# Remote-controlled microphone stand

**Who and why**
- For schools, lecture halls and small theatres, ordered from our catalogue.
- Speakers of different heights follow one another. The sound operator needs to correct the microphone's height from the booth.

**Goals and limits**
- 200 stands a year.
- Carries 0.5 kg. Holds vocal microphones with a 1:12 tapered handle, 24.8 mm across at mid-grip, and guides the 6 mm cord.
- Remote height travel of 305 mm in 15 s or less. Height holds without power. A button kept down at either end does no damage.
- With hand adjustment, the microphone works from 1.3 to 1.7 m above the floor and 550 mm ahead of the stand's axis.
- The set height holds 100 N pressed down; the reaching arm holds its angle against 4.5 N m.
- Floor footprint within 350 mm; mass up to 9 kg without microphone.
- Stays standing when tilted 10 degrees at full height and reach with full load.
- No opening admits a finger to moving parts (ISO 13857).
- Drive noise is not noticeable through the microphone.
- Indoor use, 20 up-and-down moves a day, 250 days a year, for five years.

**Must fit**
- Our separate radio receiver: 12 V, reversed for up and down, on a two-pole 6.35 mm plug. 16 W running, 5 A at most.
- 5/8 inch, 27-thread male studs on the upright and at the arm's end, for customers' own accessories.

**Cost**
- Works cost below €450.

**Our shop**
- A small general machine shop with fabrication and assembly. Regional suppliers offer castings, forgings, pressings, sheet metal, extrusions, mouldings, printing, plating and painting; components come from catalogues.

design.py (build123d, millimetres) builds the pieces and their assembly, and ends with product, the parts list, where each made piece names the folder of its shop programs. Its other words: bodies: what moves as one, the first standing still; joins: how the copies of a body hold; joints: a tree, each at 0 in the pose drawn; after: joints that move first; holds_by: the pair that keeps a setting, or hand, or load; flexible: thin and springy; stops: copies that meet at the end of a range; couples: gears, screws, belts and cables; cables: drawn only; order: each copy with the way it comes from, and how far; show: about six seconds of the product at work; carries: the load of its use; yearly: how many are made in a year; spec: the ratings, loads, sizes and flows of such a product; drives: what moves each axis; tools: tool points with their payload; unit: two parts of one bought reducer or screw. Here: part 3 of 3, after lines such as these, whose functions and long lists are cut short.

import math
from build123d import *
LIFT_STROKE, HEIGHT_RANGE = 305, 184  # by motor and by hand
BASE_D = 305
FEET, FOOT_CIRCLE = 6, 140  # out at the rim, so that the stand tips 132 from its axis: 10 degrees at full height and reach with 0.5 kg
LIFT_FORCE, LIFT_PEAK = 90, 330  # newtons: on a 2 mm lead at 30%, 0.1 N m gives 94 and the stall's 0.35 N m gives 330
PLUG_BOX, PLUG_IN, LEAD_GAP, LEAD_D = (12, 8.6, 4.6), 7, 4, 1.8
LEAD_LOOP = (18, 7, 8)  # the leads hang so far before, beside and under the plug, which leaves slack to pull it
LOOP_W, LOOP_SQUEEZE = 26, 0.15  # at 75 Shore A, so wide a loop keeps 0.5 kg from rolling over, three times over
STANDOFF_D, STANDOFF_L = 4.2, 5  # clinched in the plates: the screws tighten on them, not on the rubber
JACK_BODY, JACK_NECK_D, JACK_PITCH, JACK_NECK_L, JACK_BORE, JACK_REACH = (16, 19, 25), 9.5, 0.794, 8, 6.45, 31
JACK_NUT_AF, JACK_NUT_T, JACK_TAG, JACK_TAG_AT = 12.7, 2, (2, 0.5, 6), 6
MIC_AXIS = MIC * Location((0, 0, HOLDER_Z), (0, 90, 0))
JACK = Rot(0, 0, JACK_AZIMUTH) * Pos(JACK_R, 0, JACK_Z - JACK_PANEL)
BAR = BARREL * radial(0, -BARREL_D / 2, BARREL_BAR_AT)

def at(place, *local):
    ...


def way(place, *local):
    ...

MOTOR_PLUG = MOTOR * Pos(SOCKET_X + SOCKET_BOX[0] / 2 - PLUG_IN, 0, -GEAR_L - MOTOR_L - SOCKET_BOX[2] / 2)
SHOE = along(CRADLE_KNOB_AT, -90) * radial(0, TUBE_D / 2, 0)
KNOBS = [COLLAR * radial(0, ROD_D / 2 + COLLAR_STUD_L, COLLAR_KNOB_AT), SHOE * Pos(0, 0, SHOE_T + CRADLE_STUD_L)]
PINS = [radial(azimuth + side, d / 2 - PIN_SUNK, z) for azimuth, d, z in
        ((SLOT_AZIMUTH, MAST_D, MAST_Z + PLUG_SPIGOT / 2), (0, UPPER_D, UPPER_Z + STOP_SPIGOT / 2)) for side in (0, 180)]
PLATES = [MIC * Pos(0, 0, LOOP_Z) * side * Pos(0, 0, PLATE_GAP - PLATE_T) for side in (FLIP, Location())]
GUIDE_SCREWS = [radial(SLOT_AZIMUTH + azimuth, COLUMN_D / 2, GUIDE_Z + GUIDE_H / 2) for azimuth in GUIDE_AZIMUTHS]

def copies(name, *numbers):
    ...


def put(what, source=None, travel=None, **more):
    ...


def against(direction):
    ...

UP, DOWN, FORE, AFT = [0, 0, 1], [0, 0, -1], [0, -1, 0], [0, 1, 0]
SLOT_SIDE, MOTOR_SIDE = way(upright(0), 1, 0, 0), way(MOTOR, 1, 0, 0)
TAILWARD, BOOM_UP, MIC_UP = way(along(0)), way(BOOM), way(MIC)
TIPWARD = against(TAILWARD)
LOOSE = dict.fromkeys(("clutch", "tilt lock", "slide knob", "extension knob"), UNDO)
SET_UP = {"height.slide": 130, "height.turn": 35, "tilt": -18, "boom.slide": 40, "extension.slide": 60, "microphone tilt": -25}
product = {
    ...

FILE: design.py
    # One rail: 12 V, 5 A from a mains adapter with short-circuit protection, through the radio receiver (0.1 A) in its own box.
    # The receiver's two 10 A relays are the motor's driver: they swap the poles for up and down, and cut and short the motor when the button is let go.
    # Motor and leads have 3 ohm: 0.6 A in use, 1.3 A rated, 4 A at a start or stall. Adapter, jack (5 A), leads (5 A) and plug (7 A) all bear that.
    # Jack tip and jack sleeve each have one 20 AWG lead to the motor's plug, soldered and sleeved at the tag. There is no brake, encoder, sensor or fan.
    # The jack's sleeve is joined to the base, so the rail floats. Each stroke ends on a rubber buffer, which brakes the rotor, and the operator lets go.
    # If the button stays down, the PTC in the motor's end cap cuts the stall current within 10 seconds, and resets once the button is free.
    # The leads are cut 140 long, to reach the plug wherever the column's thread comes tight; drawn at their shortest
    "cables": [
        {"d": LEAD_D, "finish": finish, "through": [
            ["frame", at(JACK, -JACK_TAG[0] / 2, side * JACK_TAG_AT, 2 - JACK_BODY[2] - JACK_TAG[2]), way(JACK, -1, 0, 0)],
            ["frame", at(MOTOR_PLUG, PLUG_BOX[0] + LEAD_LOOP[0], side * LEAD_GAP / 2 + LEAD_LOOP[1], -LEAD_LOOP[2]), way(JACK, -1, 0, 0)],
            ["frame", at(MOTOR_PLUG, PLUG_BOX[0], side * LEAD_GAP / 2, 0), way(MOTOR_PLUG, -1, 0, 0)]]}
        for side, finish in ((1, "red plastic"), (-1, "black plastic"))],
    "order": [
        {"group": "spindle", "steps": [
            put("Lead screw-1"),
            put(["Bearing outer ring-1", "Bearing inner ring-1"], DOWN, 25),
            put("E-clip-1", against(SLOT_SIDE), 15)]},
        {"group": "housing", "steps": [
            put("Bearing housing-1"),
            put("@spindle", UP, 30),
            put("Circlip-1", UP, 345),
            put("Buffer-1", UP, 345)]},
        {"group": "drive", "steps": [
            put(["Gearhead-1", "Motor-1", "Motor shaft-1"]),
            put("Motor mount-1", UP, 80),
            put(copies("Gearhead screw", 1, 2, 3, 4), UP, 25),
            put("Coupling-1", UP, 15),
            put("Set screw-1", MOTOR_SIDE, 20),
            put("@housing", UP, 35),
            put("Set screw-2", MOTOR_SIDE, 25)]},
        {"group": "mast", "steps": [
            put("Mast-1"),
            put("Key nut-1", against(SLOT_SIDE), 40),
            put("Guide sleeve-1", DOWN, 330),  # rides into the column on the mast
            put("Buffer-2", DOWN, 10),
            put("Nut plug-1", DOWN, 30),
            *[put(f"Spring pin-{n}", way(PINS[n - 1]), 10) for n in (1, 2)],
            put("Lead nut-1", DOWN, 35),
            put(copies("Nut screw", 1, 2, 3), DOWN, 15)]},
        {"group": "column", "steps": [
            put("Column-1"),
            put("Top sleeve-1", UP, 45),
            put("Cap-1", UP, 15),
            put("@mast", DOWN, 930),
            put("Key bush-1", SLOT_SIDE, 15),
            put("Key screw-1", SLOT_SIDE, 25),
            # Foot up, the guide sleeve lies on the key nut; with the key at the slit's foot end, its groove is under the screws.
            *[put(f"Guide screw-{n}", way(GUIDE_SCREWS[n - 1]), 15) for n in (1, 2)],
            put("@drive", DOWN, 440),  # a bench lead in the motor's socket runs the screw into its nut, until the flange stops
            put("Mount screw-1", SLOT_SIDE, 15),
            put(["Ball plunger-1", "Plunger ball-1"], against(SLOT_SIDE), 15)]},
        {"group": "upper tube", "steps": [
            put("Upper tube-1"),
            put("Tube stop-1", DOWN, 20),
            *[put(f"Spring pin-{n}", way(PINS[n - 1]), 10) for n in (3, 4)]]},
        *[{"group": f"plate {n}", "steps": [put(f"Clamp plate-{n}"), put(copies("Standoff", 2 * n - 1, 2 * n), against(way(PLATES[n - 1])), 10)]} for n in (1, 2)],
        {"group": "shock mount", "steps": [
            put("Shock loop-1"),
            *[put(f"@plate {n}", path=[way(PLATES[n - 1], 0, 0, -STANDOFF_L), [0, -LOOP_W, 0]]) for n in (1, 2)],
            put("Mount foot-1", against(MIC_UP), 15),
            put(copies("Saddle screw", 1, 2), against(MIC_UP), 30),
            put("Holder-1", MIC_UP, 15),
            put(copies("Holder screw", 1, 2), MIC_UP, 45),
            put("Tilt washer-1", FORE, 10),
            put("Tilt washer-2", AFT, 10),
            put("Mount yoke-1", against(MIC_UP), 30),
            put("Mount insert-1", TAILWARD, 15),
            put("Tilt nut-1", AFT, 10),
            put("Tilt screw-1", FORE, 25)]},
        {"group": "rod", "steps": [put("Boom rod-1"), put("Rod stop-1", TAILWARD, 15)]},
        {"group": "boom", "steps": [
            put("Boom tube-1"),
            put("Boom collar-1", TIPWARD, 15),
            put("@rod", TAILWARD, 570),
            put("Tip stud-1", TIPWARD, 15)]},
        *[{"group": f"knob {n}", "steps": [put(stud), put(f"Thumb knob-{n}", way(KNOBS[n - 1]), 10)]} for n, stud in ((1, "Collar stud-1"), (2, "Cradle stud-1"))],
        put("Base-1"),
        put(copies("Foot", *range(1, FEET + 1)) + copies("Foot washer", *range(1, FEET + 1)), DOWN, 15),
        put(copies("Foot screw", *range(1, FEET + 1)), DOWN, 20),
        put(["Jack body-1", "Jack neck-1", *copies("Jack tag", 1, 2)], DOWN, 50),
        put("Jack nut-1", UP, 10),
        put("@column", UP, 50),
        put("Motor plug-1", path=[way(MOTOR_PLUG, PLUG_IN + 1, 0, 0), [0, 0, -20]]),
        put("@upper tube", UP, 280),
        put("Clutch body-1", UP, 100),
        put("Collet-1", UP, 60),
        put("Clutch washer-1", UP, 45),
        put("Clutch sleeve-1", UP, 90),
        put("Top adapter-1", UP, 20),
        put("Lock ring-1", UP, 20),
        put("Swivel socket-1", UP, 20),
        put("Friction disc-1", FORE, 10),
        put("Friction disc-2", AFT, 10),
        put("Cradle-1", BOOM_UP, 50),
        put("Pivot bolt-1", FORE, 35),
        put("Bolt washer-1", AFT, 20),
        put("Barrel nut-1", AFT, 20),
        put("Locking bar-1", way(BAR), 25),
        put("Bar ball-1", against(way(BAR)), 10),
        put("Bar ball-2", way(BAR), 10),
        put("@boom", TIPWARD, 310),
        put("Counterweight-1", TAILWARD, 25),
        put("Weight pin-1", BOOM_UP, 25),
        put("Cord clip-1", against(BOOM_UP), 20),
        put("Clamp shoe-1", way(SHOE), 20),
        put("@knob 1", way(KNOBS[0]), 15),
        put("@knob 2", way(KNOBS[1]), 15),
        put("@shock mount", TIPWARD, 15),
        put(["Microphone handle-1", "Microphone grille-1", "Microphone band-1"], against(way(MIC_AXIS)), 80),
    ],
    "show": [
        {"move": LOOSE, "seconds": 0.5},
        {"move": SET_UP, "seconds": 1.5},
        {"move": dict.fromkeys(LOOSE, 0), "seconds": 0.5},
        {"move": {"lift": LIFT_STROKE}, "seconds": 2},
        {"move": {"lift": 0}, "seconds": 2},
        {"move": LOOSE, "seconds": 0.4},
        {"move": dict.fromkeys(SET_UP, 0), "seconds": 1},
        {"move": dict.fromkeys(LOOSE, 0), "seconds": 0.4},
    ],
    "carries": [{"on": ["Holder-1"], "newtons": 5}],
    "spec": {"grams": 7300, "volts": 12, "watts": 16, "size": [None, BASE_D, None],
             "work": [{"drive": "lift", "by": "motor", "out": "lift", "travel": LIFT_STROKE, "newtons": 50, "rated": LIFT_FORCE}],
             "loads": [{"on": "Upper tube-1", "newtons": 100, "way": DOWN}, {"joint": "lift", "newtons": LIFT_PEAK}, {"joint": "tilt", "newton_metres": 4.5}]},
}
